A toy brand that sells online needs a small quadcopter with propeller guards, a removable camera and a two-stick transmitter. Its buyers are teenagers and parents who have never flown before and who will fly it indoors and in calm gardens. Most returns in this class come from parts broken in the parcel or in the first crashes. The buyer must therefore be able to change a propeller or a guard at home with one small screwdriver.

The flight battery is charged outside the aircraft on the brand's stock USB lead, which suits a single 3.7 V lithium cell. It must come out without a tool and with the camera in place. The camera is a bought module that records to a microSD card. The transmitter runs on AA cells (IEC LR6, up to 14.5 x 50.5 mm) behind a cover that needs a tool. Processes and suppliers are open.

| Need | Target or limit |
|---|---|
| Sets a year | 100,000 |
| Factory cost of a packed set | US$18 at most |
| Aircraft, over everything | 350 x 350 mm, 100 mm high at most |
| Flying mass with camera | 140 g at most |
| Camera in its case | 7 g |
| Flight time on a charge | 0.12 h (7 min) |
| Mean electrical power in flight | 12 W |
| Lift at full throttle | at least 1.4 times flying weight |
| Bump into a wall at 1 m/s | blades touch nothing |
| Caught propeller | motors cut out within 0.1 s, unharmed |
| Fall of 0.5 m onto a hard floor | flies again |
| Transmitter, over everything | 160 mm wide, 200 mm high, 80 mm deep at most |
| Radio reach outdoors | 50 m, in the free 2.4 GHz band |

# The design

## Lift and power set the rotor

At the 140 g limit each rotor hovers at 35 g and must reach 1.4 x 35 = 49 g. I aim lower, at 120 g with the camera: 30 g in hover, and 42 g needed at full throttle.

The 12 W limit decides the propeller's size. Ideal hover power is T^1.5/√(2ρA). For 0.294 N on a 133 mm disc that is 0.87 W, or 3.5 W for four rotors. At equal thrust the power goes as one over the diameter, so 55 mm propellers need 2.4 times as much. That points to large, slow propellers.

The axes stand on a 162 mm square, which leaves 29 mm between neighbouring tips. Guard rims reach 76.6 mm from each axis, so the aircraft measures 162 + 2 x 76.6 = 315 mm.

| Choice | Alternative | Why it loses |
|---|---|---|
| Geared 133 mm propellers | 55 mm propellers on the motor shafts | 2.4 times the ideal power |
| Brushed coreless motors, one transistor each | Brushless motors | Six transistors a motor and dearer motors, against a US$18 set |
| Guard arcs on the outer side | Full rings | About 8 g more rim, on sides no flat wall can reach |
| Cell drawn out at the tail | Hatch in the belly | The camera hangs there and would have to come off |
| Two X-shaped shells | Hub with four separate arms | Four more joints in the crash path |
| PP shells | ABS shells | 17% heavier at equal wall (1.05 against 0.90 g/cm³) |

## From a 55,000 rpm motor to a 5,600 rpm rotor

A 7 x 20 mm coreless motor gives 0.8 mN m lasting and 3 mN m stalled. One spur stage of 9 to 63 teeth, module 0.3, gives 7:1 at 10.8 mm centres. With 90% efficiency the rotor gets 5.0 mN m lasting and 18.9 mN m stalled.

- Hover takes 3.5 mN m at 4,500 rpm, inside the lasting torque.
- At 5,600 rpm it takes 3.5 x (5,600/4,500)² = 5.4 mN m, or 0.86 mN m at the motor. The motor then runs at 55,000 x (1 - 0.86/3) = 39,200 rpm, which is 5,600 rpm at the rotor.
- Lift there is 30 x 1.55 = 47 g a rotor, 188 g in all.

Full throttle is thus 8% over the lasting torque and is for bursts only. Tooth load at stall is 18.9/9.45 = 2 N.

The motor stands inboard of the 2 mm rotor shaft. One moulded holder carries both, so a single tool fixes the gear centres. Two oil-filled bronze bushes, 18.6 mm apart between centres, guide the shaft. Lift pulls the gear's hub up against the lower bush, and a push-on collar above the upper bush keeps the shaft in when the propeller is off.

## Crashes, bumps and spares

Each guard is a rim on three spokes with a brace, fixed by two pegs and one screw. The rim yields an estimated 4 mm a newton, and a spoke is estimated to meet the blade at about 2 N. At 120 g that is a bump of only about 0.37 m/s. Stiffer spokes cost mass at the arm's end, so harder bumps are left to the electronics. The controller reads each motor's current and cuts all four when one draws over 2.5 A for 20 ms; a stalled motor draws 4.7 A. The brief still asks for clear blades at 1 m/s, which at the 140 g limit is 0.5 x 0.14 x 1² = 0.07 J against the 0.5 x 2 x 0.008 = 0.008 J that the guard takes now. The spokes and their seat on the pod must together become about 9 times as stiff, at a mass still to be worked out.

A propeller is held by one 1.2 mm cross screw through hub and shaft. A flat on the shaft lines the holes up. The propeller comes off before its guard.

A 0.5 m fall brings 0.12 x 9.81 x 0.5 = 0.59 J to the skids. Each foot has its screw inboard of the leg and a toe outboard, so a splaying leg levers on the toe. The pull on the screw is estimated at 50 N against a hold of about 120 N, still to be tested.

## Cell, current and wiring

The cell is a bought 3.7 V, 500 mAh pouch, 25 x 42 x 9 mm. It can give 25 x 0.5 = 12.5 A. Hover takes 3.5 A and full throttle 5.8 A, through plugs rated 9 A. A fingertip lifts the door's latch, and a tape draws out the cell and its plug.

Hover thus takes 13 W, over the 12 W limit. At 120 g the propellers must grow to 133 x 13/12 = 144 mm, on a higher gear ratio in wider pods, which makes the aircraft about 326 mm wide; each gram that guards and pods add asks for 144 x 1.5/120 = 1.8 mm more, still to be worked out.

A miniature slide switch carries 0.5 A, so it cannot pass the motors' current. It cuts the supply to the controller and the transistor gates instead. The cell stays connected to the board, so it should be taken out for storage. A cell forgotten there and drained flat can catch fire when next charged, so its protection board cuts it off at 2.8 V.

Each arm carries two 26 AWG motor wires and two light wires through notched ribs. Every lead but the antennas ends in a keyed plug. Both antennas are 31 mm wires, a quarter of the 125 mm wavelength.

## A transmitter for two thumbs

The sticks stand 86 mm apart, which gives a case 140 mm wide. Four AA cells lie in two rows of two behind a screwed cover. Bought joystick modules with potentiometers hang in cradles behind the panel. Handle and antenna are trapped between the case halves, so they need no screws of their own.

## Pieces at 100,000 sets a year

This volume pays for moulds, and repeated shapes keep their number down. One guard serves all four corners, one skid turned round serves both sides, and one lens shape is run in two tints. Of the moulded pieces, only the propellers need two hands.

| Pieces | Material | Process | What it asks of the shape |
|---|---|---|---|
| Shells, caps, camera case, guards, skids, propellers | PP | Injection moulding | 0.75 mm shell walls, draft, bosses along the pull |
| Motor holders, pinions | PA6 | Injection moulding | Bores on core pins |
| Main gears | Acetal | Injection moulding | Web half as thick as the rim |
| Rotor shafts | Stainless steel 304 | Cold heading, drilling, grinding | One head, one diameter |
| Transmitter case, cell cover, handle, antenna stub, keys, slider, sticks and their mounts; battery door, camera ring | ABS | Injection moulding; sticks, bezels, slider and trim keys plated | 1.6 mm case walls |
| Light and indicator lenses | PC | Injection moulding | Thin, even walls |
| Fascia, display pane | PC film and sheet | Die cutting | Flat outlines |
| Circuit boards | FR4 | Board making | Parts and plugs reachable for assembly |

Bought: motors, bushes, collars, cells, connectors, switches, joysticks, display, camera module, contacts, hinge pin, foam pads and tapping screws.

## Order of assembly

1. Build four drives: bushes into the holder, gear on the shaft, shaft up through the bushes, collar, then motor with pinion.
2. Lay switch, camera socket, lenses and light strips into the lower shell. Press in the drives and screw down the flight board.
3. Fit the motor caps and the upper shell, and close it with 14 screws from below.
4. Add guards, propellers, skids, camera, cell and door.
5. Build the transmitter into its front half from behind, screw the bezels on from the front, close the back, then fit pane, fascia and sticks from the front.

## Check against the brief

| Target | Verdict |
|---|---|
| 100,000 sets a year | Not shown yet: moulding suits it, but cavities and cycle times for 400,000 guards and as many motor holders must be worked out |
| US$18 a set | Not costed, which must be done before release; served by brushed motors and repeated shapes |
| 350 x 350 x 100 mm | Met now: 315 x 315 x 86 mm, over the guards; to be checked with the larger propellers, at 326 mm or more |
| 140 g flying | To be weighed with the stiffer guards, larger propellers and wider pods; 120 g expected without them |
| Camera 7 g | To be weighed; about 7 g expected, included in the 120 g |
| 0.12 h flight | To be tested; 3.5 A x 0.12 h = 0.42 Ah of 0.5 Ah |
| 12 W mean | Missed on estimate: 3.5 A x 3.7 V = 13 W |
| Lift 1.4 times weight | To be tested; 188/120 = 1.57 expected, and enough up to 188/1.4 = 134 g; to be worked out again with the new guards, pods and propellers |
| Blades clear at 1 m/s | Missed: clear to about 0.37 m/s, then the cut-out acts |
| Cut-out within 0.1 s | To be tested; set to 20 ms, but at part throttle a blocked motor can stay under 2.5 A, so the limit must follow the throttle |
| 0.5 m fall | To be tested |
| Transmitter 160 x 200 x 80 mm | Met: 140 x 175 x 73 mm, over antenna, sticks and the cover's screw head |
| Reach 50 m at 2.4 GHz | To be tested |
| Cell out by hand, camera in place | Met: finger latch and pull tape at the tail, above the camera |
| Cell charged on the stock USB lead | Voltage suits; the brand has yet to confirm that the lead fits the cell's plug |
| Camera removable, with microSD card | Met: two screws and a plug; 12 mm slot for the 11 mm card |
| Unbroken in the parcel | Open: packing to be designed and drop-tested |
| AA cells behind a tool-opened cover | Met: one screw; the bay is 14.7 mm deep, and two 50.5 mm cells leave the spring 2.6 mm |
| Propeller or guard changed with one screwdriver | Met: one screw each, propeller first |

Two more points stay open. Nothing holds full throttle to bursts yet, so the controller needs a time limit. The switch leaves the cell connected, and the brand has yet to be asked whether it accepts that. Slender guards I cannot accept.

The model that follows does not yet have the stiffer guards or the larger propellers with their gears and pods. Both hold up the aircraft's release, but not the transmitter's.

design.py (build123d, millimetres) builds the pieces and their assembly, and ends with product, the parts list, where each made piece names the folder of its shop programs. Its other words: bodies: what moves as one, the first standing still; joins: how the copies of a body hold; joints: a tree, each at 0 in the pose drawn; after: joints that move first; holds_by: the pair that keeps a setting, or hand, or load; stops: copies that meet at the end of a range; couples: gears, screws, belts and cables; cables: drawn only; order: each copy with the way it comes from, and how far; show: about six seconds of the product at work; beside: lies by the product; limbs: a latch, tab or flap that bends as part of its piece; yearly: how many are made in a year; spec: the ratings, loads, sizes and flows of such a product; turn: leaves its place by turning; drives: what moves each axis; tools: tool points with their payload; balances: it walks, flies, swims or balances. Part 1 of 3:

FILE: design.py
"""Toy quadcopter with propeller guards and camera pod, and its two-stick transmitter."""
import functools
import math
from bisect import bisect
from itertools import accumulate

from build123d import *


# ================================================================ aircraft: sizes
# Heights are above the floor. What belongs to an arm is drawn on an arm along +X, what belongs to a rotor round the Z axis.
ROTOR_SQUARE = 162
ARM = ROTOR_SQUARE / math.sqrt(2)            # centre to rotor axis
ARM_ANGLES = (-45, -135, 135, 45)            # front left, front right, rear right, rear left; the nose points to -y
BLADE_ANGLES = (47, 170, 65, 116)
DRAFT = 1.0
SEAM_Z = 45.5
WALL, SMALL_WALL = 0.75, 0.9                 # shells; caps and camera; all in PP, to be light enough to fly
POD_R, POD_TOP, POD_KEEL = 14, 55.5, 37.7
CUP_R, CUP_NOSE_R, CUP_Z = 11.9, 5.9, 34.3   # gear cup under each pod
# One side of an arm, from the waist to the rotor axis. Each section runs from the rim to the arm's middle plane:
# place on the middle plane, rim (along, across), crown height and fullness, keel height and fullness.
ARM_ROWS = [
    (0, 25.2, 25.2, 64.6, 4.4, 30, 3), (3, 29.6, 21.6, 64.6, 4, 30, 2.9), (9, 35.3, 18.9, 64.4, 3.3, 30.1, 2.7),
    (19, 42, 16.9, 63.9, 2.7, 30.4, 2.4), (32, 49, 15.4, 62.8, 2.3, 31.2, 2.1), (45, 56, 14.1, 61.2, 2.1, 32.5, 2),
    (57, 63, 13, 59.6, 2.1, 34.1, 2), (67, 70, 12.1, 58.4, 2.1, 35.5, 2), (76, 77, 11.3, 57.4, 2.2, 36.7, 2),
    (84, 84, 10.7, 56.6, 2.2, 37.7, 2.1), (90.5, 90.5, 10.4, 56, 2.4, 38.3, 2.2), (96, 96, 10.5, 55.7, 2.7, 38.5, 2.4),
    (100.7, 100.7, 11, POD_TOP, 3.1, 38.3, 2.8), (104.7, 104.7, 11.9, POD_TOP, 3.6, 38, 3.3), (108.2, 108.2, 13, POD_TOP, 4.1, 37.8, 3.8),
    (111.5, 111.5, 13.7, POD_TOP, 4.5, POD_KEEL, 4.1), (ARM, ARM, POD_R, POD_TOP, 4.6, POD_KEEL, 4.2)]
VENT_AT, VENT_PITCH, VENT_COUNT, VENT_SLANT = (48, 13), 2.9, 4, 113
VENT_LENGTH, VENT_WIDTH = 4, 1.15
DRAINS = [(ARM + 12.5, 0, 1.1, 3.4, 44), (79, 8.9, 1.8, 1.1, 43.6), (61.5, 7.4, 4, 1.1, 39.5)]      # slits in the lower shell: place, size, top
BAND_U, BAND_WIDTH, BAND_DEPTH, BAND_END_Z = 83, 1, 0.25, 47.5      # groove round each arm

# Screw bosses, for 1.4 mm tapping screws
PILOT_D, CLEAR_D, BOSS_D, WELL_D, WELL_FLOOR = 1.1, 1.6, 3.1, 3.3, 1.1
POD_SCREW = (98, 6.5)                        # along and across the arm; they also clamp the motor holder
LEG_XY = 33.4                                # skid leg, under the middle of each arm
WAIST_SCREW_X, POST_Z = 28.5, 50
RIB_U, WIRE_RIB_U, RIB = (72, 88), 57, 1.15

# Rotor drive: one spur stage of 7 to 1
MODULE, PINION_TEETH, WHEEL_TEETH, SHIFT, BACKLASH = 0.3, 9, 63, 0.35, 0.09
CENTRES = MODULE * (PINION_TEETH + WHEEL_TEETH) / 2
RATIO = WHEEL_TEETH / PINION_TEETH
WHEEL_Z, WHEEL_FACE, WHEEL_HUB_D = 36.3, 1.8, 4
PINION_Z, PINION_FACE = 35.9, 2.7
MOTOR_D, MOTOR_LENGTH, MOTOR_SHAFT_D, MOTOR_Z = 7, 20, 1, 39.6      # coreless 7 x 20 motor
SHAFT_D, SHAFT_HEAD_D, SHAFT_HEAD, SHAFT_TOP = 2, 3.2, 0.6, 74
SHAFT_R, SHAFT_FOOT = SHAFT_D / 2 - 0.015, WHEEL_Z - SHAFT_HEAD
SHAFT_PROFILE = [(0, SHAFT_FOOT), (SHAFT_HEAD_D / 2 - 0.2, SHAFT_FOOT), (SHAFT_HEAD_D / 2, SHAFT_FOOT + 0.2), (SHAFT_HEAD_D / 2, WHEEL_Z),
                 (SHAFT_R, WHEEL_Z), (SHAFT_R, SHAFT_TOP - 0.3), (SHAFT_R - 0.2, SHAFT_TOP), (0, SHAFT_TOP)]
BUSH_D, BUSH_LENGTH, BUSH_PROUD, END_PLAY = 4, 2.5, 0.2, 0.15       # sintered bush 2 x 4 x 2.5
TOWER_D, TOWER_Z = 5.8, (39.9, 60.6)
SLEEVE_D, SLEEVE_Z = 8.6, (38.8, 52)
EAR_D, EAR_THICK = 4.8, 1.2
WING_R, WING_WIDTH = (10.4, 12.9), 3         # the holder's wings, and where the shells pinch them
WING_PEG_R, WING_PEG_D, WING_PEG_LENGTH = 11.7, 1.4, 2.6      # a peg under each wing is pressed into the lower shell
COLLAR_D, COLLAR_LENGTH = 5.5, 1.5           # pushed on the shaft, it keeps the spindle in its holder
COLLAR_Z = TOWER_Z[1] + BUSH_PROUD + END_PLAY
CAP_Z, CAP_MOTOR_R, CAP_TOWER_R, CAP_WIRE_R, CAP_WIRE_X = (53.2, 62.3), 5.5, 4.4, 2.7, -16.3

# Propeller: radius, leading edge (across, height), trailing edge (across, height), thickness
HUB_D, HUB_TOP, HUB_BORE = 5.6, 74.3, 2.1
CROSS_Z, CROSS_D, CROSS_LENGTH, CROSS_SEAT = 67.5, 1.2, 6, 3.2      # the screw through the shaft and both walls of the hub
FLAT_Y, FLAT_Z = SHAFT_R - 0.4, 69.5         # the shaft's flat and its shoulder line the hub up with the cross hole
HUB_Z = COLLAR_Z + COLLAR_LENGTH + 0.1
BLADE_ROWS = [
    (1.2, 2, 73.6, -2, 72.4, 1.1), (3.2, 4.6, 73.8, -5.2, 69.3, 1.2), (5.8, 6.3, 74, -8, 66.2, 1.2), (9.5, 7, 74, -9.6, 65.2, 1.2),
    (16, 7, 73.9, -9.8, 66, 1.15), (26, 6.6, 73.9, -9.4, 67.4, 1.1), (44, 5.7, 73.8, -7.9, 69.6, 1), (62, 4.6, 73.8, -6.1, 71.4, 0.9),
    (66.2, 3.4, 73.6, -4.8, 71.8, 0.9)]
BLADE_CAMBER, BLADE_EDGE, BLADE_SECTIONS = 0.05, 0.75, 32

# Guard: spoke (radius, height), rim (angle, height, half its depth)
SPOKE_ANGLES = (-37, 0, 37)
SPOKE_PATH = [(11.5, 55.6), (24, 55.6), (36, 56), (47, 56.8), (58.5, 58.4), (67.8, 63), (73, 71.8), (74.4, 82.6)]      # 5 clear of the blade's tip
SPOKE_HALF_WIDTH, SPOKE_HALF_DEPTH = (1.3, 1), (2.6, 1)      # at the pod and at the rim
RIM_R, RIM_HALF = 75.4, 1.2
RIM_ROWS = [(0, 83.7, 1.7), (10, 83.6, 1.7), (20, 83.3, 1.6), (29, 82.8, 1.45), (37, 82.4, 1.3), (42, 82.2, 1.1),
            (45.5, 82.5, 1), (47.7, 83.5, 0.95), (49.2, 84.9, 0.9), (49.6, 85.4, 0.55)]
BRACE_R, BRACE_Z, BRACE_D = 47, 56.8, 2
SADDLE_R, SADDLE_ANGLE, SADDLE_Z = (6.2, 13.8), 58, (55.6, 57.4)
GUARD_PIN_R, GUARD_PIN_ANGLE, GUARD_PIN_D = 9.2, 40, 2

# Skid: half its path from the top of a leg to the middle of the runner
FOOT_Z, FOOT_THICK, FOOT_SCREW = 31, 2.2, (31.2, 39.6)      # the screw stands inboard of the leg and the toe outboard, against splaying
FOOT = [(28.2, 29.9), (38.4, 29.9), (42, 37), (33, 42.8), (28.2, 42.8)]
SKID_PATH = [(LEG_XY, LEG_XY, 29.9), (34.3, 33.7, 23), (35.2, 34.3, 16), (36.3, 34.8, 9.8), (38.4, 34.1, 5.4),
             (42.6, 31.6, 3), (47.6, 26.4, 2.35), (50.6, 18.6, 2.4), (49, 9.5, 3.2), (46.3, 0, 3.9)]
FAIRING = [(26.4, 27), (37, 27), (47.5, 40), (42, 47), (26.4, 45.5)]
SKID_OVAL, SKID_FLARE = (2.3, 3.5), 1.2      # half sizes; each leg widens into its foot

# Lights
LENS_U, LENS_WIDTH, LENS_KEEL, LENS_Z, LENS_WALL = (66.5, 92), 6.6, (34.3, 37.7), 42, 1.05
LENS_SCREW_U, LENS_PEG_U, LENS_PEG_D = 63.4, 94.8, 1.3
STRIP_U, STRIP_WIDTH, STRIP_THICK, STRIP_PADS = (60.4, 96.8), 6, 0.8, (6.5, 1.3)

# Battery bay, door, switch and flight board
CELL = (25, 42, 9)                           # 3.7 V 500 mAh pouch
BELLY_Z, ROOF_Z, BAY_Y, BAY_HALF, BAY_Z, BAY_DRAFT = 27.5, 40.1, (-18.5, 35.4), 12.8, (29.05, 38.5), 0.6
MOUTH_X, MOUTH_Z = (-18.8, 14.8), (28.5, 39.1)      # the door's rebate: the hinge and the open door stand beside the cell's way
DOOR_Y, DOOR_THICK, DOOR_Z, DOOR_SWING = 32, 1.6, (28.7, 38.8), 115
HINGE_AT, HINGE_D, HINGE_Z = (-16.2, DOOR_Y + DOOR_THICK), 1, (27.7, 41.7)
LATCH_X, LATCH_HIGH, LATCH_DEEP, LATCH_SWING = (-8, 12.4), 2.6, 3.4, 3.6
BARB_WIDTH, BARB_HIGH, BARB_Y, TAB_WIDTH, TAB_LENGTH = 4.4, 0.95, 33.8, 6.4, 5.5
PLUG, FOAM, FOAM_X = (12, 6, 4.5), (6, 9.8, 8), -9.4      # the cell's connector, and the foam on the cell's end, which the shut door squeezes by 1.4
PULL_TAB = (10, 0.2, 8.5)                    # the cell's tape: width, thickness, and its end that stands up behind the door
SWITCH_AT, SWITCH_BODY, SWITCH_KNOB, SWITCH_TRAVEL = (20.6, -8), (5.7, 11.5, 5), (2, 4.8), 3      # miniature slide switch, pins 3 apart
SOCKET_AT, SOCKET_BODY, SEAT_Z = (-20.6, 0.5), (3.6, 6.9, 6.4), 32      # the camera's socket in the belly
SEATED = ((SWITCH_AT, SWITCH_BODY), (SOCKET_AT, SOCKET_BODY))
BOARD, BOARD_Z, BOARD_HOLES, PLUG_HIGH = (38, 40, 1), 45, (12, 17), 5.6
POWER_PLUG, POWER_PITCH = (5.6, 3.4, 8), 2   # header and plug of the motors and the supply
PLUG_PITCH = 1.25                            # all other headers and plugs
SUPPLY_HOLE, SUPPLY_HOLE_AT, GRIP_AT = (8, 6), (0, 27), (8.5, 22.5)      # the supply lead's plug passes the hole
SUPPLY_WIRE, MOTOR_WIRE = 1.2, 0.8           # 22 and 26 AWG

# Camera pod
CAMERA_Y, CAMERA_HALF, CAMERA_Z, CAMERA_SEAM = (-24, 22), 12.6, 11.6, 19
CAMERA_EAR, CAMERA_SCREWS_Y = (17.6, 9), (-9, 12.5)
EYE_Y, EYE_R, EYE_TILT, EYE_LENS_D = -20.6, 7.2, 12, 8.4
SENSOR, SENSOR_Z, SEAT_WALL = 9.5, (-5.3, -1.8), 1      # the lens holder's square base, along the eye's axis, and its seat

# ================================================================ transmitter: sizes
# X to the right, Y up from the floor, Z from the case's seam toward the pilot.
TX_AT, TX_YAW = (-242.8, 101.1), 50.2
TX_HALF, TX_TOP, TX_CORNER = 70.2, 121.6, 16
TX_WALL = 1.6
STICK_AT, PANEL_Z, PANEL_TILT = (43, 81.7), 19.2, 8.5
FRONT_Z, CONSOLE_Z, BACK_Z = 24, 26.5, -24
# The case's outlines: half width, bottom, top, corner radius, depth at the sticks' height, tilt.
FRONT_ROWS = [(TX_HALF, 0, TX_TOP, TX_CORNER, 0, 0), (69.9, 0.3, 121.2, 15.8, 6, 1.5), (69.2, 0.7, 119.6, 15, 11.6, 4), (67.6, 1.8, 113.8, 12, 16.2, 6.8), (64.8, 5.6, 104.5, 6, PANEL_Z, PANEL_TILT)]
BACK_ROWS = [(TX_HALF, 0, TX_TOP, TX_CORNER, 0, 0), (69.7, 0.2, 121, 16, -7, 0), (68.6, 0.4, 119.2, 16, -14, 0), (66.4, 0.6, 116, 14, -20, 0), (62.6, 1.2, 111, 11, BACK_Z, 0)]   # flat below, to stand on
GRIP_ROWS = [(69.6, 22, 101.5, 1.5, 0, 0), (69.5, 22.3, 101.2, 1.5, -7, 0), (69.1, 22.6, 100.9, 1.5, -14, 0), (67.3, 23, 100.5, 1.5, -20, 0), (64.7, 23.3, 100.2, 1.5, -23, 0)]      # raised grips on the back's flanks
SPINE_BLEND, CONSOLE_BLEND = 1.8, 0.7
# The spine and its hood: height, half width and depth of its face, half width and depth of its foot.
SPINE_ROWS = [(44, 11.5, 28.8, 16, 21), (91, 11.2, 27.7, 16, 15), (103, 18.3, 26.1, 22.6, 13), (117.6, 18.3, 24.2, 23.4, 9), (133, 21.8, 16.6, 23.5, 6)]
HOOD_BACK, SOUND_SLOT = (22.8, 129.2, -19), (124.6, 4.6, -11)       # half width, top and depth; height, size and depth of the slot in each rear corner
PLINTH, PLINTH_Z = ((17.5, 129.5), (13, 139.5)), (10.5, -8.4)
CONSOLE = [(-60, 14.5), (-48.5, 4.8), (48, 4.8), (56, 11), (56, 45.5), (-48.5, 45.5), (-60, 35)]
FASCIA, FASCIA_THICK, WINDOW, WINDOW_Y = (87, 37), 0.3, (40, 27.4), 24.5
PANE, PANE_CORNER, PANE_THICK, PANE_LEDGE = (43.4, 30.8), 1, 1, 1.1      # the clear pane lies in a rebate under the fascia
PAD_AT, PAD_R, PAD_ANGLES, PAD_STEM_R = (-42.6, 25), (5.3, 14.4), (0, 90, 180, 270), 9.5
KEYS_AT, KEY_R = [*((49.3, 15.8 + 10 * k) for k in range(3)), PAD_AT], 3.6
TRIMS_AT, TRIM, TRIM_Z = [(-43, 54.8, 0), (43, 54.8, 0), (-18.3, 72.5, 90), (18.3, 72.5, 90)], (10, 4.2), 24.8
TRIM_DISH = (17, 6.8, 0.35)                  # shallow recess round each trim key
SLIDER_Y, SLIDER, SLIDER_Z, SLIDER_TRAVEL, SLIDER_WELL = 71, (11, 21), 25.4, SWITCH_TRAVEL, (13, 30)
SLIDER_FLANGE_Z = (22.5, 23.7)
LAMP_Y, LAMP = 105, (10, 6.5)
SHOULDER_AT, SHOULDER_ANGLE, SHOULDER = (55.3, 107.3), 32, (11, 7)
BEZEL_HALF, BEZEL_BULGE, BEZEL_THICK, BEZEL_SCREW, BEZEL_OPENING = 18.8, 21.2, 1.5, 15.2, 22
DOME_R, PIVOT_Z, STICK_TIP, STICK_SWING = 12.8, -9.7, 37.5, 25
DOME_ARC = (14.5, 72)                        # degrees above the pivot; with the stick in a corner, the rim clears the joystick's screws
LEVER_D, LEVER_Z = 3, (5.6, 23)              # the joystick's steel shaft, from its shoulder to its end
CRADLE_Z, JOYSTICK_SCREWS = -17.2, ((-11, -5), (11, 5))
# Handle legs: height, inner and outer side, back and front.
HANDLE_ROWS = [(TX_TOP + 0.05, 33.6, 54.2, -8, 8.8), (125.5, 35, 50.8, -10.1, 5.9), (131, 35, 48, -13, 2.4), (141, 33.6, 44.2, -19, -5.6), (150, 32, 41.4, -25, -13.2), (156.4, 31, 39.6, -25, -18.2)]
BAR_Y, BAR_Z, BAR_R, BAR_GROOVES = 155, -21, 4.3, (-28, -14, 0, 14, 28)
# Inside, for 2 mm tapping screws
TX_PILOT_D, TX_CLEAR_D, TX_BOSS_D, TX_WELL_D = 1.6, 2.3, 4.2, 4.8
CASE_SCREWS = [(s * x, y, z0, z1) for x, y, z0, z1 in ((61.5, 18, 9, 9), (44, 111.5, -8, -4.7)) for s in (1, -1)]
TONGUE = 13.4
TX_BOARD_Z, TX_BOARD_THICK = 11, 1.6
TX_BOARD = [(-56, 5), (56, 5), (56, 60), (23, 60), (23, 83), (14, 83), (14, 111), (-14, 111), (-14, 83), (-23, 83), (-23, 60), (-56, 60)]
TX_BOARD_HOLES = [(-28, 51), (28, 51), (-25, 8.6), (36, 10), (-6.5, 92)]
TACT, TACT_HIGH = 4.5, 3.8
DISPLAY, DISPLAY_ROWS = (43, 31, 2.8), (WINDOW_Y - 15.1, WINDOW_Y + 15.1)
DISPLAY_LEGS = CONSOLE_Z - PANE_THICK - PANE_LEDGE - 0.2 - DISPLAY[2] - TX_BOARD_Z - TX_BOARD_THICK
DISPLAY_PAD, DISPLAY_PAD_X = (5, 26, 9), 17.5      # foam blocks between board and glass
TRIM_LEG, TRIM_LEG_Y = (2.2, 1.1), 3.05      # a trim key rocks on two legs that stand on the board
TRIM_LIFT = 0.7                              # room over a trim key's flange, whose far end rises as it rocks
KEY_Z = TX_BOARD_Z + TX_BOARD_THICK + TACT_HIGH - 0.04      # the keys press lightly on their domes
KEY_TRAVEL, TRIM_ROCK, TRIM_FLANGE, KEY_FLANGE_Z = 0.5, 6, 1.15, (CONSOLE_Z - TX_WALL - 1.15, CONSOLE_Z - TX_WALL - 0.02)
AA_D, AA_LENGTH = 14.3, 50.3                 # IEC LR6
AA_Y, AA_Z, AA_HALF, AA_FLOOR = (24.6, 39.4), -14.3, 53.3, -7.1
CONTACT_THICK, SPRING_FITTED, DIMPLE = 1.1, 3, 0.8
COVER_Y, COVER_HALF, COVER_SCREW_Y, COVER_TABS = (12.5, 49.8), 56, 53.5, (-30, 30)
BUZZER_AT, GRILLE_SLOT, GRILLE_PITCH, GRILLE_COUNT = (-9.5, 72), (36, 1.6), 3.4, 5      # the buzzer, on the board's back, sounds through slots in the case's back
NAIL_NOTCH, NAIL_NOTCH_Y = (9, 6.4, 3), 59.5      # reaches under the cover's ear


# ================================================================ helpers
STANDING = (Align.CENTER, Align.CENTER, Align.MIN)


def polar(r, angle, z=0):
    return Vector(r * math.cos(math.radians(angle)), r * math.sin(math.radians(angle)), z)


def lean(height, angle=DRAFT):
    return abs(height) * math.tan(math.radians(angle))


def arms(*shapes):
    """Shapes drawn on the arm along +X, on all four arms."""
    return [s.rotate(Axis.Z, a) for a in ARM_ANGLES for s in shapes]


def corners(x, y):
    return [(i * x, j * y) for i in (1, -1) for j in (1, -1)]


def post(at, d, root, tip, draft=0.6):
    """A round post or core pin along Z: d at its tip, thicker toward its root."""
    base = Plane((at[0], at[1], root), z_dir=(0, 0, 1 if tip > root else -1))
    if not draft:
        return Solid.make_cylinder(d / 2, abs(tip - root), base)
    return Solid.make_cone(d / 2 + lean(tip - root, draft), d / 2, abs(tip - root), base)


def pilot(at, d, mouth, end):
    """The hole for a tapping screw, with draft for its core pin."""
    return post(at, d + 0.06 - 2 * lean(end - mouth, 0.6), mouth, end)


def oblong(width, length, r=0, at=(0, 0), angle=0):
    """A rectangle with round corners, as a face."""
    face = Face(Wire.make_rect(width, length))
    return (face.fillet_2d(r, face.vertices()) if r else face).moved(Location((at[0], at[1], 0), angle))


def outline(points, r=0):
    face = Face(Wire.make_polygon(points))
    face = face if face.normal_at().Z > -0.5 else Face(Wire.make_polygon(points[::-1]))
    return face.fillet_2d(r, face.vertices()) if r else face


def teardrop(r1, x2, r2, x1=0):
    """Two circles on the X axis (x2 left of x1) and their common tangents, as a face."""
    a = math.degrees(math.acos((r2 - r1) / (x1 - x2)))
    p, q = ([Vector(x, 0) + polar(r, t) for t in turns] for x, r, turns in ((x1, r1, (-a, 0, a)), (x2, r2, (a, 180, -a))))
    return Face(Wire([Edge.make_three_point_arc(*p), Edge.make_line(p[2], q[0]), Edge.make_three_point_arc(*q), Edge.make_line(q[2], p[0])]))


def drafted(face, root, tip, draft=DRAFT):
    """A face of the XY plane, set at height root and drawn to height tip, narrowing by the draft."""
    way = Vector(0, 0, abs(tip - root))
    solid = Solid.extrude_taper(face, way, draft) if draft else Solid.extrude(face, way)
    return (solid if tip > root else solid.mirror(Plane.XY)).translate((0, 0, root))


def turned(points):
    """A profile of (radius, height), revolved about Z."""
    return Solid.revolve(Face(Wire.make_polygon([(r, 0, z) for r, z in points])), 360, Axis.Z)


def rod(path, stations, pull):
    """A rod along a path through oval sections: (place on the path, half size across the pull, half size along it)."""
    sections = []
    for t, across, along in stations:
        plane = Plane(path @ t, x_dir=(path % t).cross(pull), z_dir=path % t)
        oval = [plane.from_local_coords((across * p.Y, along * p.X)) for p in (polar(1, a) for a in range(0, 360, 30))]
        sections.append(Wire([Edge.make_spline(oval, periodic=True, parameters=list(range(13)))]))
    return Solid.make_loft(sections)


def even(rows, count):
    """Rows at even steps, on curves that pass through the given ones and never overshoot them."""
    steps = [math.hypot(b[0] - a[0], max(abs(v - u) for u, v in zip(a[1:], b[1:]))) for a, b in zip(rows, rows[1:])]
    rates = [[(v - u) / h for u, v in zip(a, b)] for a, b, h in zip(rows, rows[1:], steps)]
    slopes = [rates[0], *([2 * p * q / (p + q) if p * q > 0 else 0 for p, q in zip(a, b)] for a, b in zip(rates, rates[1:])), rates[-1]]
    out = []
    for i in range(count):
        s, k = i * sum(steps) / (count - 1), 0
        while k < len(steps) - 1 and s > steps[k]:
            s, k = s - steps[k], k + 1
        t, h = s / steps[k], steps[k]
        out.append([(1 + 2 * t) * (1 - t) ** 2 * a + t * (1 - t) ** 2 * h * p + t * t * (3 - 2 * t) * b + t * t * (t - 1) * h * q for a, b, p, q in zip(rows[k], rows[k + 1], slopes[k], slopes[k + 1])])
    return out


def gear_face(teeth, shift, thinning=0):
    """An involute spur gear of 20 degrees, with a tooth on +X."""
    pitch, alpha = MODULE * teeth / 2, math.radians(20)
    base, tip, root = pitch * math.cos(alpha), pitch + MODULE * (1 + shift), pitch - MODULE * (1.25 - shift)
    involute = lambda r: math.tan(a := math.acos(min(base / r, 1))) - a
    half = lambda r: math.degrees((MODULE * (math.pi / 2 + 2 * shift * math.tan(alpha)) - thinning) / (2 * pitch) + involute(pitch) - involute(r))
    radii, edges = (root, pitch + MODULE * shift / 2, tip), []
    for a in (360 * k / teeth for k in range(teeth)):
        up, down = [polar(r, a - half(r)) for r in radii], [polar(r, a + half(r)) for r in radii[::-1]]
        edges += [Edge.make_three_point_arc(*up), Edge.make_line(up[2], down[0]), Edge.make_three_point_arc(*down),
                  Edge.make_line(down[2], polar(root, a + 360 / teeth - half(root)))]
    return Face(Wire(edges))


# ================================================================ aircraft: shell
def quarter(fullness, rounding, count=12):
    """A quarter of a full ellipse from rim (1, 0) to crown (0, 1), at even steps, with draft at the rim."""
    turns = [k * math.pi / 800 for k in range(401)]
    rise = [math.sin(t) ** rounding for t in turns]
    fine = [Vector(max(math.cos(t), 0) ** (2 / fullness) * (1 - 0.03 * h), h) for t, h in zip(turns, rise)]
    run = [0, *accumulate((b - a).length for a, b in zip(fine, fine[1:]))]
    spots = [(bisect(run, s := run[-1] * k / count) - 1, s) for k in range(1, count)]
    return [Vector(1, 0), *(fine[i] + (fine[i + 1] - fine[i]) * ((s - run[i]) / (run[i + 1] - run[i])) for i, s in spots), Vector(0, 1)]


@functools.cache
def flank(side, wall=0):
    """One side of an arm's skin above (1) or below (-1) the seam, or the face that lies a wall inside it, and its last section."""
    net = []
    for spine, along, across, *halves in ARM_ROWS:
        height, fullness = halves[:2] if side > 0 else halves[2:]
        net.append([Vector(spine + (along - spine) * p.X, across * p.X, SEAM_Z + (height - SEAM_Z) * p.Y) for p in quarter(fullness, 1 - 0.4 * max(along - 96, 0) / (ARM - 96))])
    if wall:
        skin = flank(side)[0]
        inward = -wall * math.copysign(1, side * skin.normal_at(net[6][6]).Z)
        net = [[p + skin.normal_at(p) * inward for p in row] for row in net]
        net[0] = [Vector((p.X + p.Y) / 2, (p.X + p.Y) / 2, p.Z) for p in net[0]]
        net[-1] = [Vector(ARM, p.Y, p.Z) for p in net[-1]]
        for row in net:
            row[0].Z, row[-1].Y = SEAM_Z, 0
        net[0][-1].X = 0
    sections = [Edge.make_spline(row, parameters=list(range(len(row)))) for row in net]
    return Shell.make_loft([Wire([s]) for s in sections]).faces()[0], sections[-1]


@functools.cache
def hull(side, wall=0):
    """The X-shaped body on one side of the seam: four arms that flow into each other and end in round pods."""
    skin, last = flank(side, wall)
    arm = [skin, skin.mirror(Plane.XZ), Face.revolve(last, -180, Axis((ARM, 0, 0), (0, 0, 1)))]
    faces = arms(*arm)
    rim = [e for f in faces for e in f.edges() if e.length > 1 and all(abs((e @ t).Z - SEAM_Z) < 1e-3 for t in (0, 0.5, 1))]
    return Solid(Shell([*faces, Face(Wire.combine(rim, 1e-3)[0])])).fix()


def arm_hull(side, wall=0):
    """The same body, with an arm along +X."""
    return hull(side, wall).rotate(Axis.Z, 45)


def within(body, shapes):
    """Bosses and ribs, ended inside the wall."""
    return [s for shape in shapes for s in shape.intersect(body).solids()]


def shell_screws():
    """Each screw that closes the shell: place, height of the lower post's top, height of the upper boss's end, top of its pilot."""
    pod = [(Vector(POD_SCREW[0], s * POD_SCREW[1]).rotate(Axis.Z, a), SEAM_Z, SEAM_Z + EAR_THICK, 52.4) for a in ARM_ANGLES for s in (1, -1)]
    legs = [(Vector(*at), POST_Z, POST_Z, 57) for at in corners(LEG_XY, LEG_XY)]
    return [(tuple(at)[:2], *z) for at, *z in pod + legs + [(Vector(s * WAIST_SCREW_X, 0), POST_Z, POST_Z, 56) for s in (1, -1)]]


def wire_way(u, mouth, floor, z_mouth, z_floor):
    """A notch through a rib that stands across the arm."""
    return Solid.extrude(Face(Wire.make_polygon([(u - 2, v, z) for v, z in ((-mouth, z_mouth), (mouth, z_mouth), (floor, z_floor), (-floor, z_floor))])), (4, 0, 0))


def rim_half(u):
    """Half an arm's width at the seam."""
    a, b = next((a, b) for a, b in zip(ARM_ROWS, ARM_ROWS[1:]) if b[1] >= u)
    return a[2] + (b[2] - a[2]) * (u - a[1]) / (b[1] - a[1])


def cap_plan(more=0):
    """The motor cap's outline: round the motor and the shaft's tower, with a nose for the leads."""
    body = teardrop(CAP_TOWER_R + more, -CENTRES, CAP_MOTOR_R + more)
    nose = oblong(7, 2 * (CAP_WIRE_R + more), CAP_WIRE_R + more - 0.3, (CAP_WIRE_X + 3.5 - CAP_WIRE_R - more, 0))
    return body, nose


def wing_ribs(root, tip):
    """The ribs on a pod's wall that hold the motor holder's wings down."""
    return [drafted(oblong(RIB - 0.1, 6, at=(ARM, s * (WING_R[0] + 3))), root, tip, 0.55) for s in (1, -1)]


def wing_pegs(x=0):
    return [(x, s * WING_PEG_R) for s in (1, -1)]


def guard_pins():
    return [tuple(polar(GUARD_PIN_R, a))[:2] for a in (-GUARD_PIN_ANGLE, 0, GUARD_PIN_ANGLE)]


@functools.cache
def upper_skin():
    """The upper shell's outside, with the band grooves and the guards' seats."""
    band = drafted(oblong(BAND_WIDTH, 30, at=(BAND_U, 0)), 60, BAND_END_Z, 0).cut(arm_hull(1, BAND_DEPTH))
    seats = [post((ARM + x, y), 4, 53.2, SADDLE_Z[0], 3) for x, y in guard_pins()]
    return hull(1).cut(*arms(band)).fuse(*arms(*seats))


@functools.cache
def upper_inside():
    """Bosses and ribs under the upper shell, and the keepers that hold down holders, lights, switch and socket."""
    bosses = [post(at, BOSS_D, 66, end).cut(pilot(at, PILOT_D, end - 0.2, top)) for at, _, end, top in shell_screws()]
    guard = [post((ARM + x, y), BOSS_D + 0.9 * (y != 0), 58, 50.6 if y == 0 else 52.6) for x, y in guard_pins()]
    ribs = [drafted(oblong(RIB, 30, at=(u, 0)), 62, SEAM_Z + 0.6, 0.55).cut(wire_way(u, rim_half(u) - 2.5, rim_half(u) - 6, SEAM_Z, 53)) for u in RIB_U]
    band = drafted(oblong(BAND_WIDTH + 1.8, 30, at=(BAND_U, 0)), 60, SEAM_Z + 1, 0).cut(arm_hull(1, WALL + BAND_DEPTH + 0.05))
    lugs = [drafted(oblong(0.84, 1.2, at=(u, s * (rim_half(u) - WALL - 0.9))), SEAM_Z + 1.6, SEAM_Z - 1.4, 1) for u in RIB_U for s in (1, -1)]
    prong = drafted(oblong(RIB, 3.4, at=(RIB_U[1], 0)), 62, LENS_Z + STRIP_THICK + 0.1, 0.55).cut(post((RIB_U[1], 0), 9, 54, 63, 0))
    crosses = [((x + math.copysign(1.6, x), y - 3.6), SEAT_Z + size[2] + 0.1) for (x, y), size in SEATED]
    keepers = [drafted(oblong(RIB + 0.15, 4, at=at), 66, z, 0.55).fuse(drafted(oblong(4, RIB + 0.15, at=at), 66, z, 0.55)) for at, z in crosses]
    keepers = [k.cut(drafted(oblong(80, 80), 50, 70, 0).cut(hull(1, WALL / 2))) for k in keepers]
    in_arm = within(arm_hull(1, WALL / 2), [*guard, *ribs, band, *wing_ribs(58, SEAM_Z + EAR_THICK)])
    return [*within(hull(1, WALL / 2), bosses), *keepers, *arms(*in_arm, *lugs, prong)]


@functools.cache
def upper_openings():
    """Vents, the motor caps' openings and the holes for the guards."""
    vents = [drafted(oblong(VENT_LENGTH, VENT_WIDTH, 0.5, (VENT_AT[0] + k * VENT_PITCH, s * (VENT_AT[1] - 0.52 * k)), s * VENT_SLANT), 60, 47.5, 0)
             for k in range(VENT_COUNT) for s in (1, -1)]
    body, nose = (drafted(f, 58, 52.6, 0) for f in cap_plan(0.15))
    pins = [post((ARM + x, y), GUARD_PIN_D + 0.1, 58, 50, 0) if y else pilot((ARM + x, y), PILOT_D, SADDLE_Z[0] + 0.2, 50) for x, y in guard_pins()]
    return arms(*vents, body.fuse(nose).clean().translate((ARM, 0, 0)), *pins)


@functools.cache
def make_upper_shell():
    with BuildPart() as shell:
        add(upper_skin())
        add(hull(1, WALL), mode=Mode.SUBTRACT)
        add(upper_inside())
        add(upper_openings(), mode=Mode.SUBTRACT)
    return shell.part


def gear_cup(wall=0):
    cup = drafted(teardrop(CUP_R - wall, -CENTRES, CUP_NOSE_R - wall), 41 + wall, CUP_Z + wall, 3)
    return cup.fillet(1.8 - wall, cup.faces().sort_by(Axis.Z)[0].edges()).translate((ARM, 0, 0))


def fairings(wall=0):
    """The seats of the skids' feet, which run out along the arms."""
    plan = Face(outline(FAIRING).outer_wire().offset_2d(-wall, Kind.INTERSECTION)) if wall else outline(FAIRING)
    seat = drafted(plan.fillet_2d(4.2 - wall, plan.vertices()), 40 + wall, FOOT_Z + wall, 9)
    return [s for half in (seat, seat.mirror(Plane.XZ)) for s in (half, half.mirror(Plane.YZ))]


def bay_box(root, tip, end=BAY_Y[1]):
    """The outside of the battery bay and of the door's frame, between two heights."""
    front, half, frame = BAY_Y[0] - WALL - 0.15, BAY_HALF + WALL + 0.12, DOOR_Y - WALL - 0.35
    rear, left, right = half + lean(frame - front, BAY_DRAFT), MOUTH_X[0] - WALL - 0.3, MOUTH_X[1] + WALL + 0.3
    return drafted(outline([(-half, front), (half, front), (rear, frame), (right, frame), (right, end), (left, end), (left, frame), (-rear, frame)], 0.7), root, tip, 0.6)


def bay_tunnel(end=50):
    """The room for the cell and the rebate for the door, open to the tail."""
    def tunnel(xs, zs, start, end):
        more = lean(end - start, BAY_DRAFT)
        return drafted(oblong(xs[1] - xs[0] + 2 * more, zs[1] - zs[0] + 2 * more, 0.3 + more, (sum(xs) / 2, sum(zs) / 2)), -end, -start, BAY_DRAFT).rotate(Axis.X, 90)
    return tunnel((-BAY_HALF, BAY_HALF), BAY_Z, BAY_Y[0], DOOR_Y).fuse(tunnel(MOUTH_X, MOUTH_Z, DOOR_Y - 0.1, end))


def seat_plans(more, r=0):
    """Round the power switch and round the camera's socket."""
    return [oblong(size[0] + 2 * more, size[1] + 2 * more, r, at) for at, size in SEATED]


@functools.cache
def lower_skin():
    """The lower shell's outside: gear cups, skid seats, belly, and pads for the switch, the socket and the camera."""
    seats = [drafted(f, 37, SEAT_Z - 1.3) for f in seat_plans(1.4, 1)]
    pads = [post((s * CAMERA_EAR[0], CAMERA_EAR[1]), BOSS_D + 0.2, 35, BELLY_Z) for s in (1, -1)]
    return hull(-1).fuse(*arms(gear_cup()), *fairings(), bay_box(38, BELLY_Z), *seats, *pads)


@functools.cache
def lower_room(wall=WALL):
    return hull(-1, wall).fuse(*arms(gear_cup(wall)), *fairings(wall))


def peg_hole(at):
    """For a motor holder's peg, with a lead-in."""
    r, floor = WING_PEG_D / 2 - 0.03, SEAM_Z - WING_PEG_LENGTH - 0.3
    return turned([(0, floor), (r - 0.03, floor), (r, SEAM_Z - 0.3), (r + 0.2, SEAM_Z), (0, SEAM_Z)]).translate((*at, 0))


@functools.cache
def lower_inside():
    """Bay, screw wells, posts and ribs inside the lower shell."""
    body = lower_room(WALL / 2)
    wells = []
    for at, top, _, _ in shell_screws():
        well = post(at, WELL_D + 2 * WALL, FOOT_Z + 0.3, top)
        if abs(at[0]) == LEG_XY:
            wells.append(well)
        else:
            wells += within(body, [well]) + ([post(at, WELL_D + 2 * WALL, SEAM_Z, top)] if top > SEAM_Z else [])
    webs = [drafted(oblong(3.6, 4, at=(POD_SCREW[0], s * (POD_SCREW[1] + 2.6))), 37, SEAM_Z - 0.4) for s in (1, -1)]
    posts = [post((LENS_SCREW_U, 0), BOSS_D, 33, LENS_Z - LENS_WALL).cut(pilot((LENS_SCREW_U, 0), PILOT_D, 41.2, 36.6)), post((LENS_PEG_U, 0), 2.4, 37, LENS_Z - LENS_WALL)]
    rib = drafted(oblong(RIB - 0.1, 30, at=(WIRE_RIB_U, 0)), 30, SEAM_Z - 0.5, 0.5).cut(wire_way(WIRE_RIB_U, 3.7, 2.2, SEAM_Z, 41.4))
    peg = post((LENS_PEG_U, 0), LENS_PEG_D, LENS_Z - 2, LENS_Z + 1.4, 0)
    seats = [drafted(f, SEAT_Z - 1.1, SEAT_Z + size[2] - 1.2) for f, (_, size) in zip(seat_plans(1.1, 0.8), SEATED)]
    sockets = [post(at, BOSS_D - 0.2, 33, SEAM_Z).fuse(rib).cut(peg_hole(at)) for at, rib in zip(wing_pegs(ARM), wing_ribs(33, SEAM_Z - 0.4))]
    grip = [drafted(oblong(5, 1, at=(GRIP_AT[0], GRIP_AT[1] + s * (SUPPLY_WIRE / 2 + 0.46))), ROOF_Z - 0.5, ROOF_Z + 3.2) for s in (1, -1)]      # grips the supply wires against a pull on the plug
    bosses = [post(at, BOSS_D, FOOT_Z + 0.3, FOOT_Z + 5.4) for at in corners(*FOOT_SCREW)]
    bosses += [post((s * CAMERA_EAR[0], CAMERA_EAR[1]), BOSS_D - 0.1, 29, 34) for s in (1, -1)]
    bosses += [post(at, BOSS_D, ROOF_Z - 0.5, BOARD_Z).cut(pilot(at, PILOT_D, BOARD_Z + 0.2, ROOF_Z)) for at in corners(*BOARD_HOLES)]
    bosses += [post(HINGE_AT, BOSS_D - 0.2, ROOF_Z - 0.5, HINGE_Z[1])]
    ribs = within(body, [*arms(rib, *sockets), bay_box(29, ROOF_Z, 46)])
    return [*wells, *arms(*within(arm_hull(-1, WALL / 2), [*webs, *posts]), peg), *ribs, *seats, *grip, *bosses]


@functools.cache
def lower_pockets():
    """What is cored from above: the seats of switch and socket, the windows in the bay's roof, and the hinge pin's upper hole."""
    roof = [drafted(f, ROOF_Z + 1, BAY_Z[1] - 0.5, 0) for f in (oblong(17, 26, 3), oblong(*SUPPLY_HOLE, 1, SUPPLY_HOLE_AT))]
    seats = [drafted(f, SEAT_Z + 6, SEAT_Z) for f in seat_plans(0.2)]
    return [*roof, *seats, post(HINGE_AT, HINGE_D - 0.08, HINGE_Z[1], BAY_Z[1] - 0.5, 0)]


@functools.cache
def lower_openings():
    """What is cored from below: screw wells and pilots, light windows, drains, and the holes for switch, camera plug, latch and hinge pin."""
    wells = [post(at, WELL_D, 27, top - WELL_FLOOR).fuse(post(at, CLEAR_D, top - 2, top, 0)) for at, top, _, _ in shell_screws()]
    window = drafted(oblong(LENS_U[1] - LENS_U[0] + 0.3, LENS_WIDTH + 0.3, LENS_WIDTH / 2, (sum(LENS_U) / 2, 0)), 33, 40.4, 0)
    drains = [drafted(oblong(u_size, v_size, 0.5, (u, s * v)), 34, top, 0) for u, v, u_size, v_size, top in DRAINS for s in ((1, -1) if v else (1,))]
    pilots = [pilot(at, PILOT_D, FOOT_Z - 0.2, FOOT_Z + 5.4) for at in corners(*FOOT_SCREW)]
    pilots += [pilot((s * CAMERA_EAR[0], CAMERA_EAR[1]), PILOT_D, BELLY_Z - 0.2, 33) for s in (1, -1)]
    knob = drafted(oblong(SWITCH_KNOB[0] + 0.8, SWITCH_KNOB[0] + SWITCH_TRAVEL + 0.8, 0.3, SWITCH_AT), 29, SEAT_Z, 0)
    plug = drafted(oblong(SOCKET_BODY[0] - 0.6, SOCKET_BODY[1] - 1.4, 0.2, SOCKET_AT), 29, SEAT_Z, 0)
    latch = drafted(oblong(BARB_WIDTH + 0.8, 2.4, 0.3, (LATCH_X[1] - BARB_WIDTH / 2, BARB_Y - 1.1)), 26, BAY_Z[0], 0)
    return [*wells, *arms(window, *drains), *pilots, knob, plug, latch, post(HINGE_AT, HINGE_D - 0.08, 26, BAY_Z[0], 0)]


@functools.cache
def make_lower_shell():
    with BuildPart() as shell:
        add(lower_skin())
        add(lower_room(), mode=Mode.SUBTRACT)
        add(lower_inside())
        add(bay_tunnel(), mode=Mode.SUBTRACT)
        add(lower_pockets(), mode=Mode.SUBTRACT)
        add(lower_openings(), mode=Mode.SUBTRACT)
    return shell.part


def make_door():
    """Battery door: a slit frees its lower edge as a spring, whose barb catches in the bay's floor. A finger lifts the tab, and the cell's foam throws the door open."""
    (low, top), end, root, slit = DOOR_Z, MOUTH_X[1] - 0.4, 2.4, 1.5
    inside, back, spring = Plane.XZ.offset(-DOOR_Y), DOOR_Y + LATCH_DEEP, low + LATCH_HIGH
    with BuildPart() as door:
        with BuildSketch(inside):
            with Locations((HINGE_AT[0], top)):
                Rectangle(end - HINGE_AT[0], top - spring - slit, align=(Align.MIN, Align.MAX))
                Rectangle(LATCH_X[0] - HINGE_AT[0], top - low, align=(Align.MIN, Align.MAX))
        extrude(amount=-DOOR_THICK)
        with BuildSketch(inside):                               # the spring, its root and the rib that ends its travel stand out
            with Locations((LATCH_X[0] - root, low)):
                Rectangle(root, LATCH_HIGH + slit + DOOR_THICK, align=Align.MIN)
            with Locations((LATCH_X[0], low)):
                Rectangle(LATCH_X[1] - LATCH_X[0], LATCH_HIGH, align=Align.MIN)
            with Locations((LATCH_X[0], spring + slit)):
                Rectangle(LATCH_X[1] - LATCH_X[0], DOOR_THICK, align=Align.MIN)
        extrude(amount=-LATCH_DEEP)
        with BuildSketch(Plane.YZ.offset(LATCH_X[1])):           # barb with its lead-in
            Polygon((DOOR_Y, low), (BARB_Y - 0.4, low - BARB_HIGH), (BARB_Y, low - BARB_HIGH), (BARB_Y, low), align=None)
        extrude(amount=-BARB_WIDTH)
        with BuildSketch(Plane.XZ.offset(-back)):                # finger tab
            with Locations((LATCH_X[1], low)):
                Rectangle(TAB_WIDTH, LATCH_HIGH, align=(Align.MAX, Align.MIN))
        extrude(amount=-TAB_LENGTH, taper=4)
        fillet(door.faces().sort_by(Axis.Y)[-1].edges().filter_by(Axis.X), 0.6)
        for z in (low, top - 3):
            add(post(HINGE_AT, 3.1, z, z + 3, 0))
        add(post(HINGE_AT, HINGE_D + 0.2, low, top, 0), mode=Mode.SUBTRACT)
        add(drafted(oblong(1.8, 4, at=(HINGE_AT[0] - 0.1, HINGE_AT[1])), low + 3, top - 3, 0), mode=Mode.SUBTRACT)
    return door.part


def lens_body(wall=0):
    slope = Vector(LENS_U[1] - LENS_U[0], 0, LENS_KEEL[1] - LENS_KEEL[0]).normalized()
    keel = Solid.make_cylinder(7 - wall, 40, Plane(Vector(LENS_U[0], 0, LENS_KEEL[0] + 7) - slope * 5, z_dir=slope))
    plan = oblong(LENS_U[1] - LENS_U[0] - 2 * wall, LENS_WIDTH - 2 * wall, LENS_WIDTH / 2 - 0.1 - wall, (sum(LENS_U) / 2, 0))
    return drafted(plan, LENS_Z, 33).intersect(keel).solids()[0]


def make_lens():
    """Light lens: a trough with a tab at each end."""
    with BuildPart() as lens:
        add(lens_body())
        add(drafted(oblong(LENS_PEG_U - LENS_SCREW_U + 3.8, 4, 1.6, ((LENS_SCREW_U + LENS_PEG_U) / 2, 0)), LENS_Z, LENS_Z - LENS_WALL, 0))
        add(lens_body(LENS_WALL), mode=Mode.SUBTRACT)
        add([post((LENS_SCREW_U, 0), CLEAR_D, 40, 43, 0), post((LENS_PEG_U, 0), LENS_PEG_D + 0.1, 40, 43, 0)], mode=Mode.SUBTRACT)
    return lens.part


def make_light_strip():
    """Bare board, its origin on the screw."""
    with BuildPart() as strip:
        with BuildSketch():
            with Locations((sum(STRIP_U) / 2 - LENS_SCREW_U, 0)):
                RectangleRounded(STRIP_U[1] - STRIP_U[0], STRIP_WIDTH, 1)
            with Locations((0, 0), (LENS_PEG_U - LENS_SCREW_U, 0)):
                Circle(CLEAR_D / 2, mode=Mode.SUBTRACT)
        extrude(amount=STRIP_THICK)
    return strip.part


def make_flight_board():
    """Bare board."""
    with BuildPart() as board:
        with BuildSketch():
            RectangleRounded(*BOARD[:2], 2)
            with Locations(*corners(*BOARD_HOLES)):
                Circle(CLEAR_D / 2, mode=Mode.SUBTRACT)
        extrude(amount=BOARD[2])
    return board.part


# ================================================================ aircraft: rotor drive
def holder_ears():
    return [(POD_SCREW[0] - ARM, s * POD_SCREW[1]) for s in (1, -1)]


def make_motor_holder():
    """Tower for the two bushes and sleeve for the motor, on a plate with two ears for screws and two wings with pegs."""
    (low, high), top = TOWER_Z, SLEEVE_Z[1]
    seat, grip, can = BUSH_LENGTH - BUSH_PROUD, BUSH_D / 2 - 0.04, MOTOR_D / 2
    with BuildPart() as holder:
        with BuildSketch(Plane.XY.offset(SEAM_Z)):
            add(teardrop(TOWER_D / 2 + 0.6, -CENTRES, SLEEVE_D / 2 + 0.6))
            for ear in holder_ears():
                SlotCenterPoint(((ear[0] - CENTRES) / 2, ear[1] / 2), ear, EAR_D)
            SlotOverall(2 * WING_R[1], WING_WIDTH, rotation=90)
            with Locations(*holder_ears()):
                Circle(CLEAR_D / 2, mode=Mode.SUBTRACT)
        extrude(amount=EAR_THICK)
        for width, length, z in ((1.1, 2 * WING_R[0] - 0.8, SEAM_Z + EAR_THICK), (0.95, TOWER_D - 1, top - 1.4)):      # a gusset stiffens the wings
            with BuildSketch(Plane.XY.offset(z)):
                Rectangle(width, length)
        loft()
        for x, d, ends in ((0, TOWER_D, TOWER_Z), (-CENTRES, SLEEVE_D, SLEEVE_Z)):
            add([post((x, 0), d, SEAM_Z, z) for z in ends])
        add([drafted(oblong(CENTRES - 4, 1, at=(-CENTRES / 2 + 0.6, 0)), SEAM_Z, z, 0.6) for z in (low + 0.6, top - 0.6)])
        r, tip = WING_PEG_D / 2, SEAM_Z - WING_PEG_LENGTH
        add([turned([(0, tip), (r - 0.2, tip), (r - 0.03, tip + 0.4), (r, SEAM_Z), (0, SEAM_Z)]).translate((*at, 0)) for at in wing_pegs()])
        with BuildSketch(Plane.XZ):                             # the bushes' seats, each with a lead-in and a shoulder
            Polygon((0, low), (grip + 0.23, low), (grip, low + 0.3), (grip, low + seat), (1.45, low + seat), (1.4, SEAM_Z),
                    (1.55, high - seat), (grip, high - seat), (grip, high - 0.3), (grip + 0.23, high), (0, high), align=None)
        revolve(axis=Axis.Z, mode=Mode.SUBTRACT)
        with BuildSketch(Plane.XZ.shift_origin((-CENTRES, 0, 0))):      # the motor's seat grips at its foot and opens upward
            Polygon((0, SLEEVE_Z[0]), (2.1, SLEEVE_Z[0]), (2.1, MOTOR_Z), (can - 0.045, MOTOR_Z), (can - 0.045, MOTOR_Z + 3),
                    (can + 0.06, top - 0.3), (can + 0.2, top), (0, top), align=None)
        revolve(axis=Axis((-CENTRES, 0, 0), (0, 0, 1)), mode=Mode.SUBTRACT)
    return holder.part


def cap_body(wall=0):
    top = CAP_Z[1] - wall
    body, nose = (drafted(f, CAP_Z[0], top) for f in cap_plan(-wall))
    whole = body.fuse(nose).clean()
    whole = whole.fillet(0.8, whole.faces().sort_by(Axis.Z)[-1].edges()) if not wall else whole
    whole = whole.cut(drafted(oblong(12, 14, at=(1.6 - wall, 0)), 63, step := TOWER_Z[1] - 0.2 - wall, 0))
    rim = [e for e in whole.edges().filter_by_position(Axis.Z, step - 0.01, step + 0.01) if e.center().X > -4]
    return whole if wall else whole.fillet(0.5, rim)        # the round edges lead the upper shell's opening in


def cap_slots():
    """Cooling slots, open at the foot: an upright one beside the motor and a long one between motor and tower."""
    return [drafted(oblong(w, 14, at=(x, 0)), CAP_Z[0] - 1, z, 1.5) for x, w, z in ((-12.9, 2.1, 59), (-6, 7.4, 57.8))]


def make_motor_cap():
    grip, foot, top = MOTOR_D / 2 - 0.06, MOTOR_Z + MOTOR_LENGTH - 2.2, CAP_Z[1] - SMALL_WALL + 0.1
    with BuildPart() as cap:
        add(cap_body())
        add(cap_body(SMALL_WALL), mode=Mode.SUBTRACT)
        add(post((-CENTRES + 1.6, 0), 1.6, CAP_Z[1] - 0.5, MOTOR_Z + MOTOR_LENGTH, 0))      # holds the motor down
        for s in (1, -1):                                                                   # ribs with a lead-in grip the motor
            rib = [(grip, top), (grip + 0.05, foot + 0.8), (grip + 0.45, foot), (CAP_MOTOR_R - 0.6, foot), (CAP_MOTOR_R - 0.6, top)]
            add(Solid.extrude(Face(Wire.make_polygon([(-CENTRES - 0.5, s * y, z) for y, z in rib])), (1, 0, 0)))
        add(post((CAP_WIRE_X, 0), 2.6, CAP_Z[1], CAP_Z[1] - 0.2, 20), mode=Mode.SUBTRACT)   # dimple on the nose
        for x in (CAP_TOWER_R + 0.3, CAP_WIRE_X - CAP_WIRE_R - 0.3):                        # ears under the upper shell
            add(drafted(oblong(2, 2.4, 0.4, (x, 0)), CAP_Z[0], POD_TOP - WALL - 0.2))
        add(post((0, 0), TOWER_D + 0.2, 58, 62, 0), mode=Mode.SUBTRACT)
        add(cap_slots(), mode=Mode.SUBTRACT)
    return cap.part


def make_pinion():
    with BuildPart() as pinion:
        with BuildSketch(Plane.XY.offset(PINION_Z)):
            add(gear_face(PINION_TEETH, SHIFT))
            Circle(MOTOR_SHAFT_D / 2 - 0.02, mode=Mode.SUBTRACT)
        extrude(amount=PINION_FACE)
    return pinion.part

def make_main_gear():
    hub = TOWER_Z[0] - BUSH_PROUD - END_PLAY - WHEEL_Z
    with BuildPart() as wheel:
        with BuildSketch(Plane.XY.offset(WHEEL_Z)):
            add(gear_face(WHEEL_TEETH, -SHIFT, BACKLASH))
        extrude(amount=WHEEL_FACE)
        with BuildSketch(Plane.XY.offset(WHEEL_Z + WHEEL_FACE)):        # the web is half as thick as the rim
            Circle(7.8)
        extrude(amount=-WHEEL_FACE / 2, mode=Mode.SUBTRACT)
        add(post((0, 0), WHEEL_HUB_D, WHEEL_Z, WHEEL_Z + hub))
        with BuildSketch(Plane.XY.offset(WHEEL_Z)):
            Circle(SHAFT_D / 2 - 0.04)
            with PolarLocations(5.1, 6):
                Circle(1.7)
        extrude(amount=hub, mode=Mode.SUBTRACT)
    return wheel.part


def make_rotor_shaft():
    """Headed and knurled under the main gear; with a flat for the propeller, and cross-drilled for its screw."""
    with BuildPart() as shaft:
        with BuildSketch(Plane.XZ):
            Polygon(*SHAFT_PROFILE, align=None)
        revolve(axis=Axis.Z)
        with Locations((0, 0, CROSS_Z)):
            Cylinder(CROSS_D / 2 + 0.025, 2 * SHAFT_D, rotation=(90, 0, 0), mode=Mode.SUBTRACT)
        with Locations((0, FLAT_Y, FLAT_Z)):
            Box(SHAFT_D, SHAFT_D, SHAFT_TOP - FLAT_Z, align=(Align.CENTER, Align.MIN, Align.MIN), mode=Mode.SUBTRACT)
    return shaft.part


def camber_line(row, s):
    """The point of a blade's mean line at s, from the leading edge (0) to the trailing edge (1)."""
    r, y0, z0, y1, z1, _ = row
    return Vector(r, y0 + (y1 - y0) * s, z0 + (z1 - z0) * s + 4 * BLADE_CAMBER * (y0 - y1) * s * (1 - s) * min(1, (z0 - z1) / (4 * BLADE_CAMBER * (y0 - y1))))


@functools.cache
def blade():
    """One blade that turns anticlockwise."""
    sections = []
    for row in even(BLADE_ROWS, BLADE_SECTIONS):
        steps = [k / 4 for k in range(5)]
        slant = lambda s: (d := camber_line(row, s + 0.01) - camber_line(row, s)).length / abs(d.Y)
        half = [Vector(0, 0, (BLADE_EDGE + (row[5] - BLADE_EDGE) * 4 * s * (1 - s)) * slant(s) / 2) for s in steps]
        top, under = ([camber_line(row, s) + h * way for s, h in zip(steps, half)] for way in (1, -1))
        sections.append(Wire([Edge.make_spline(top, parameters=steps), Edge.make_line(top[-1], under[-1]), Edge.make_spline(under[::-1], parameters=steps), Edge.make_line(under[0], top[0])]))
    return Solid.make_loft(sections)


@functools.cache
def make_propeller_b():
    """Turns anticlockwise, seen from above."""
    with BuildPart() as propeller:
        add(post((0, 0), HUB_D, HUB_TOP - 2.5, HUB_Z))
        add(post((0, 0), HUB_D + 2 * lean(HUB_TOP - 2.5 - HUB_Z, 0.6) - 2 * lean(2.5, 14), HUB_TOP - 2.5, HUB_TOP, 14))
        add([blade().rotate(Axis.Z, a) for a in (0, 180)])
        with BuildSketch(Plane.XZ.offset(CROSS_SEAT)) as seat:
            with Locations((0, CROSS_Z)):
                Circle(1.2 * CROSS_D)
        extrude(amount=-2)
        with BuildSketch(seat.workplanes[0]):
            with Locations((0, CROSS_Z)):
                Circle(0.4 * CROSS_D)
        extrude(amount=-2 * CROSS_SEAT, mode=Mode.SUBTRACT)
        bore = turned([(0, HUB_Z), (HUB_BORE / 2 + 0.3, HUB_Z), (HUB_BORE / 2, HUB_Z + 0.5), (HUB_BORE / 2, HUB_TOP + 1), (0, HUB_TOP + 1)])
        add(bore.cut(drafted(oblong(4, 2, at=(0, FLAT_Y + 1.06)), FLAT_Z, HUB_TOP + 2, 0)), mode=Mode.SUBTRACT)
    return propeller.part


def make_propeller_a():
    """Turns clockwise."""
    with BuildPart() as propeller:
        add(make_propeller_b())
        mirror(about=Plane.YZ, mode=Mode.REPLACE)
    return propeller.part


# ================================================================ aircraft: guard, skid, camera
def spoke_path():
    return Edge.make_spline([(r, 0, z) for r, z in SPOKE_PATH])


def rim_rows():
    return [(-a, z, h) for a, z, h in RIM_ROWS[:0:-1]] + RIM_ROWS


def saddle_plan(inner, outer, angle=SADDLE_ANGLE):
    a, b = ([polar(r, t) for t in (-angle, 0, angle)] for r in (inner, outer))
    face = Face(Wire([Edge.make_three_point_arc(*b), Edge.make_line(b[2], a[2]), Edge.make_three_point_arc(*a[::-1]), Edge.make_line(a[0], b[0])]))
    return face.fillet_2d(min(1.2, (outer - inner) / 3), face.vertices())


def make_guard():
    """A rim on three spokes with a brace; its saddle lies on the pod with two pegs and a screw. It keeps 2 N off the blade; a harder bump trips the motors' cut-off."""
    rim = Edge.make_spline([polar(RIM_R, a, z) for a, z, _ in rim_rows()])
    with BuildPart() as guard:
        add(drafted(saddle_plan(*SADDLE_R), SADDLE_Z[0], SADDLE_Z[1], 6))
        add(drafted(saddle_plan(SADDLE_R[1] - 1.1, SADDLE_R[1] - 0.12, SADDLE_ANGLE - 8), SADDLE_Z[0], 53, 1.5))      # skirt round the pod's shoulder
        (w0, w1), (h0, h1) = SPOKE_HALF_WIDTH, SPOKE_HALF_DEPTH
        spoke = rod(spoke_path().trim(0.018, 1), [(t, w0 + (w1 - w0) * t, h1 + (h0 - h1) * (1 - t) ** 1.8) for t in (k / 14 for k in range(15))], Vector(-1, 0, 1))
        add([spoke.rotate(Axis.Z, a) for a in SPOKE_ANGLES])
        brace = Edge.make_three_point_arc(*(polar(BRACE_R, a, BRACE_Z) for a in SPOKE_ANGLES))
        add(rod(brace, [(k / 8, BRACE_D / 2, BRACE_D / 2 - 0.05) for k in range(9)], Vector(0, 0, 1)))
        add(rod(rim, [(rim.param_at_point(polar(RIM_R, a, z)), min(RIM_HALF, h), h) for a, z, h in rim_rows()], Vector(0, 0, 1)))
        for x, y in guard_pins():
            add(post((x, y), 3.4, SADDLE_Z[1] - 0.5, SADDLE_Z[1] + (0.3 if y == 0 else 1.6), 6))
            if y:
                add(post((x, y), GUARD_PIN_D, SADDLE_Z[0], 52.8, 0))
            add(post((x, y), 1.3 if y else CLEAR_D, 60, SADDLE_Z[0] + 0.8 if y else 55, 0), mode=Mode.SUBTRACT)
    return guard.part


def skid_rows():
    return SKID_PATH + [(x, -y, z) for x, y, z in SKID_PATH[-2::-1]]


def skid_path():
    return Edge.make_spline(skid_rows(), [(0, 0, -1), (0, 0, 1)])


def skid_feet():
    """Their undersides rise toward both edges, as the mould's draft."""
    sole = FOOT_Z - FOOT_THICK
    keel = Solid.extrude(Face(Wire.make_polygon([(LEG_XY + x, -50, sole + z) for x, z in ((0, 0), (10, lean(10)), (10, 5), (-10, 5), (-10, lean(10)))])), (0, 100, 0))
    foot = drafted(outline(FOOT, 2.4), sole - 0.1, FOOT_Z, 3)
    return within(keel, [foot, foot.mirror(Plane.XZ)])


def make_skid():
    """The left one; turned round, it is the right one."""
    path, (across, along) = skid_path(), SKID_OVAL
    flare = lambda k: SKID_FLARE * max(1 - min(k, 36 - k) / 2.5, 0) ** 2
    with BuildPart() as skid:
        add(rod(path, [(k / 36, across, along + flare(k)) for k in range(37)], Vector(1, 0, 0)))
        add(skid_feet())
        for s in (1, -1):
            add(post((LEG_XY, s * LEG_XY), WELL_D + 0.26, FOOT_Z, FOOT_Z + 2))          # peg, close in the screw well
            add(post((FOOT_SCREW[0], s * FOOT_SCREW[1]), CLEAR_D, FOOT_Z - FOOT_THICK, FOOT_Z, 0), mode=Mode.SUBTRACT)
    return skid.part


def camera_body(side, wall=0):
    """The pod above (1) or below (-1) its seam."""
    plan = oblong(2 * (CAMERA_HALF - wall), CAMERA_Y[1] - CAMERA_Y[0] - 2 * wall, 8.5 - wall, (0, sum(CAMERA_Y) / 2))
    half = drafted(plan, CAMERA_SEAM, (BELLY_Z if side > 0 else CAMERA_Z) - side * wall, 5)
    return half.fillet((4 if side > 0 else 6) - wall, half.faces().sort_by(Axis.Z)[-1 if side > 0 else 0].edges())
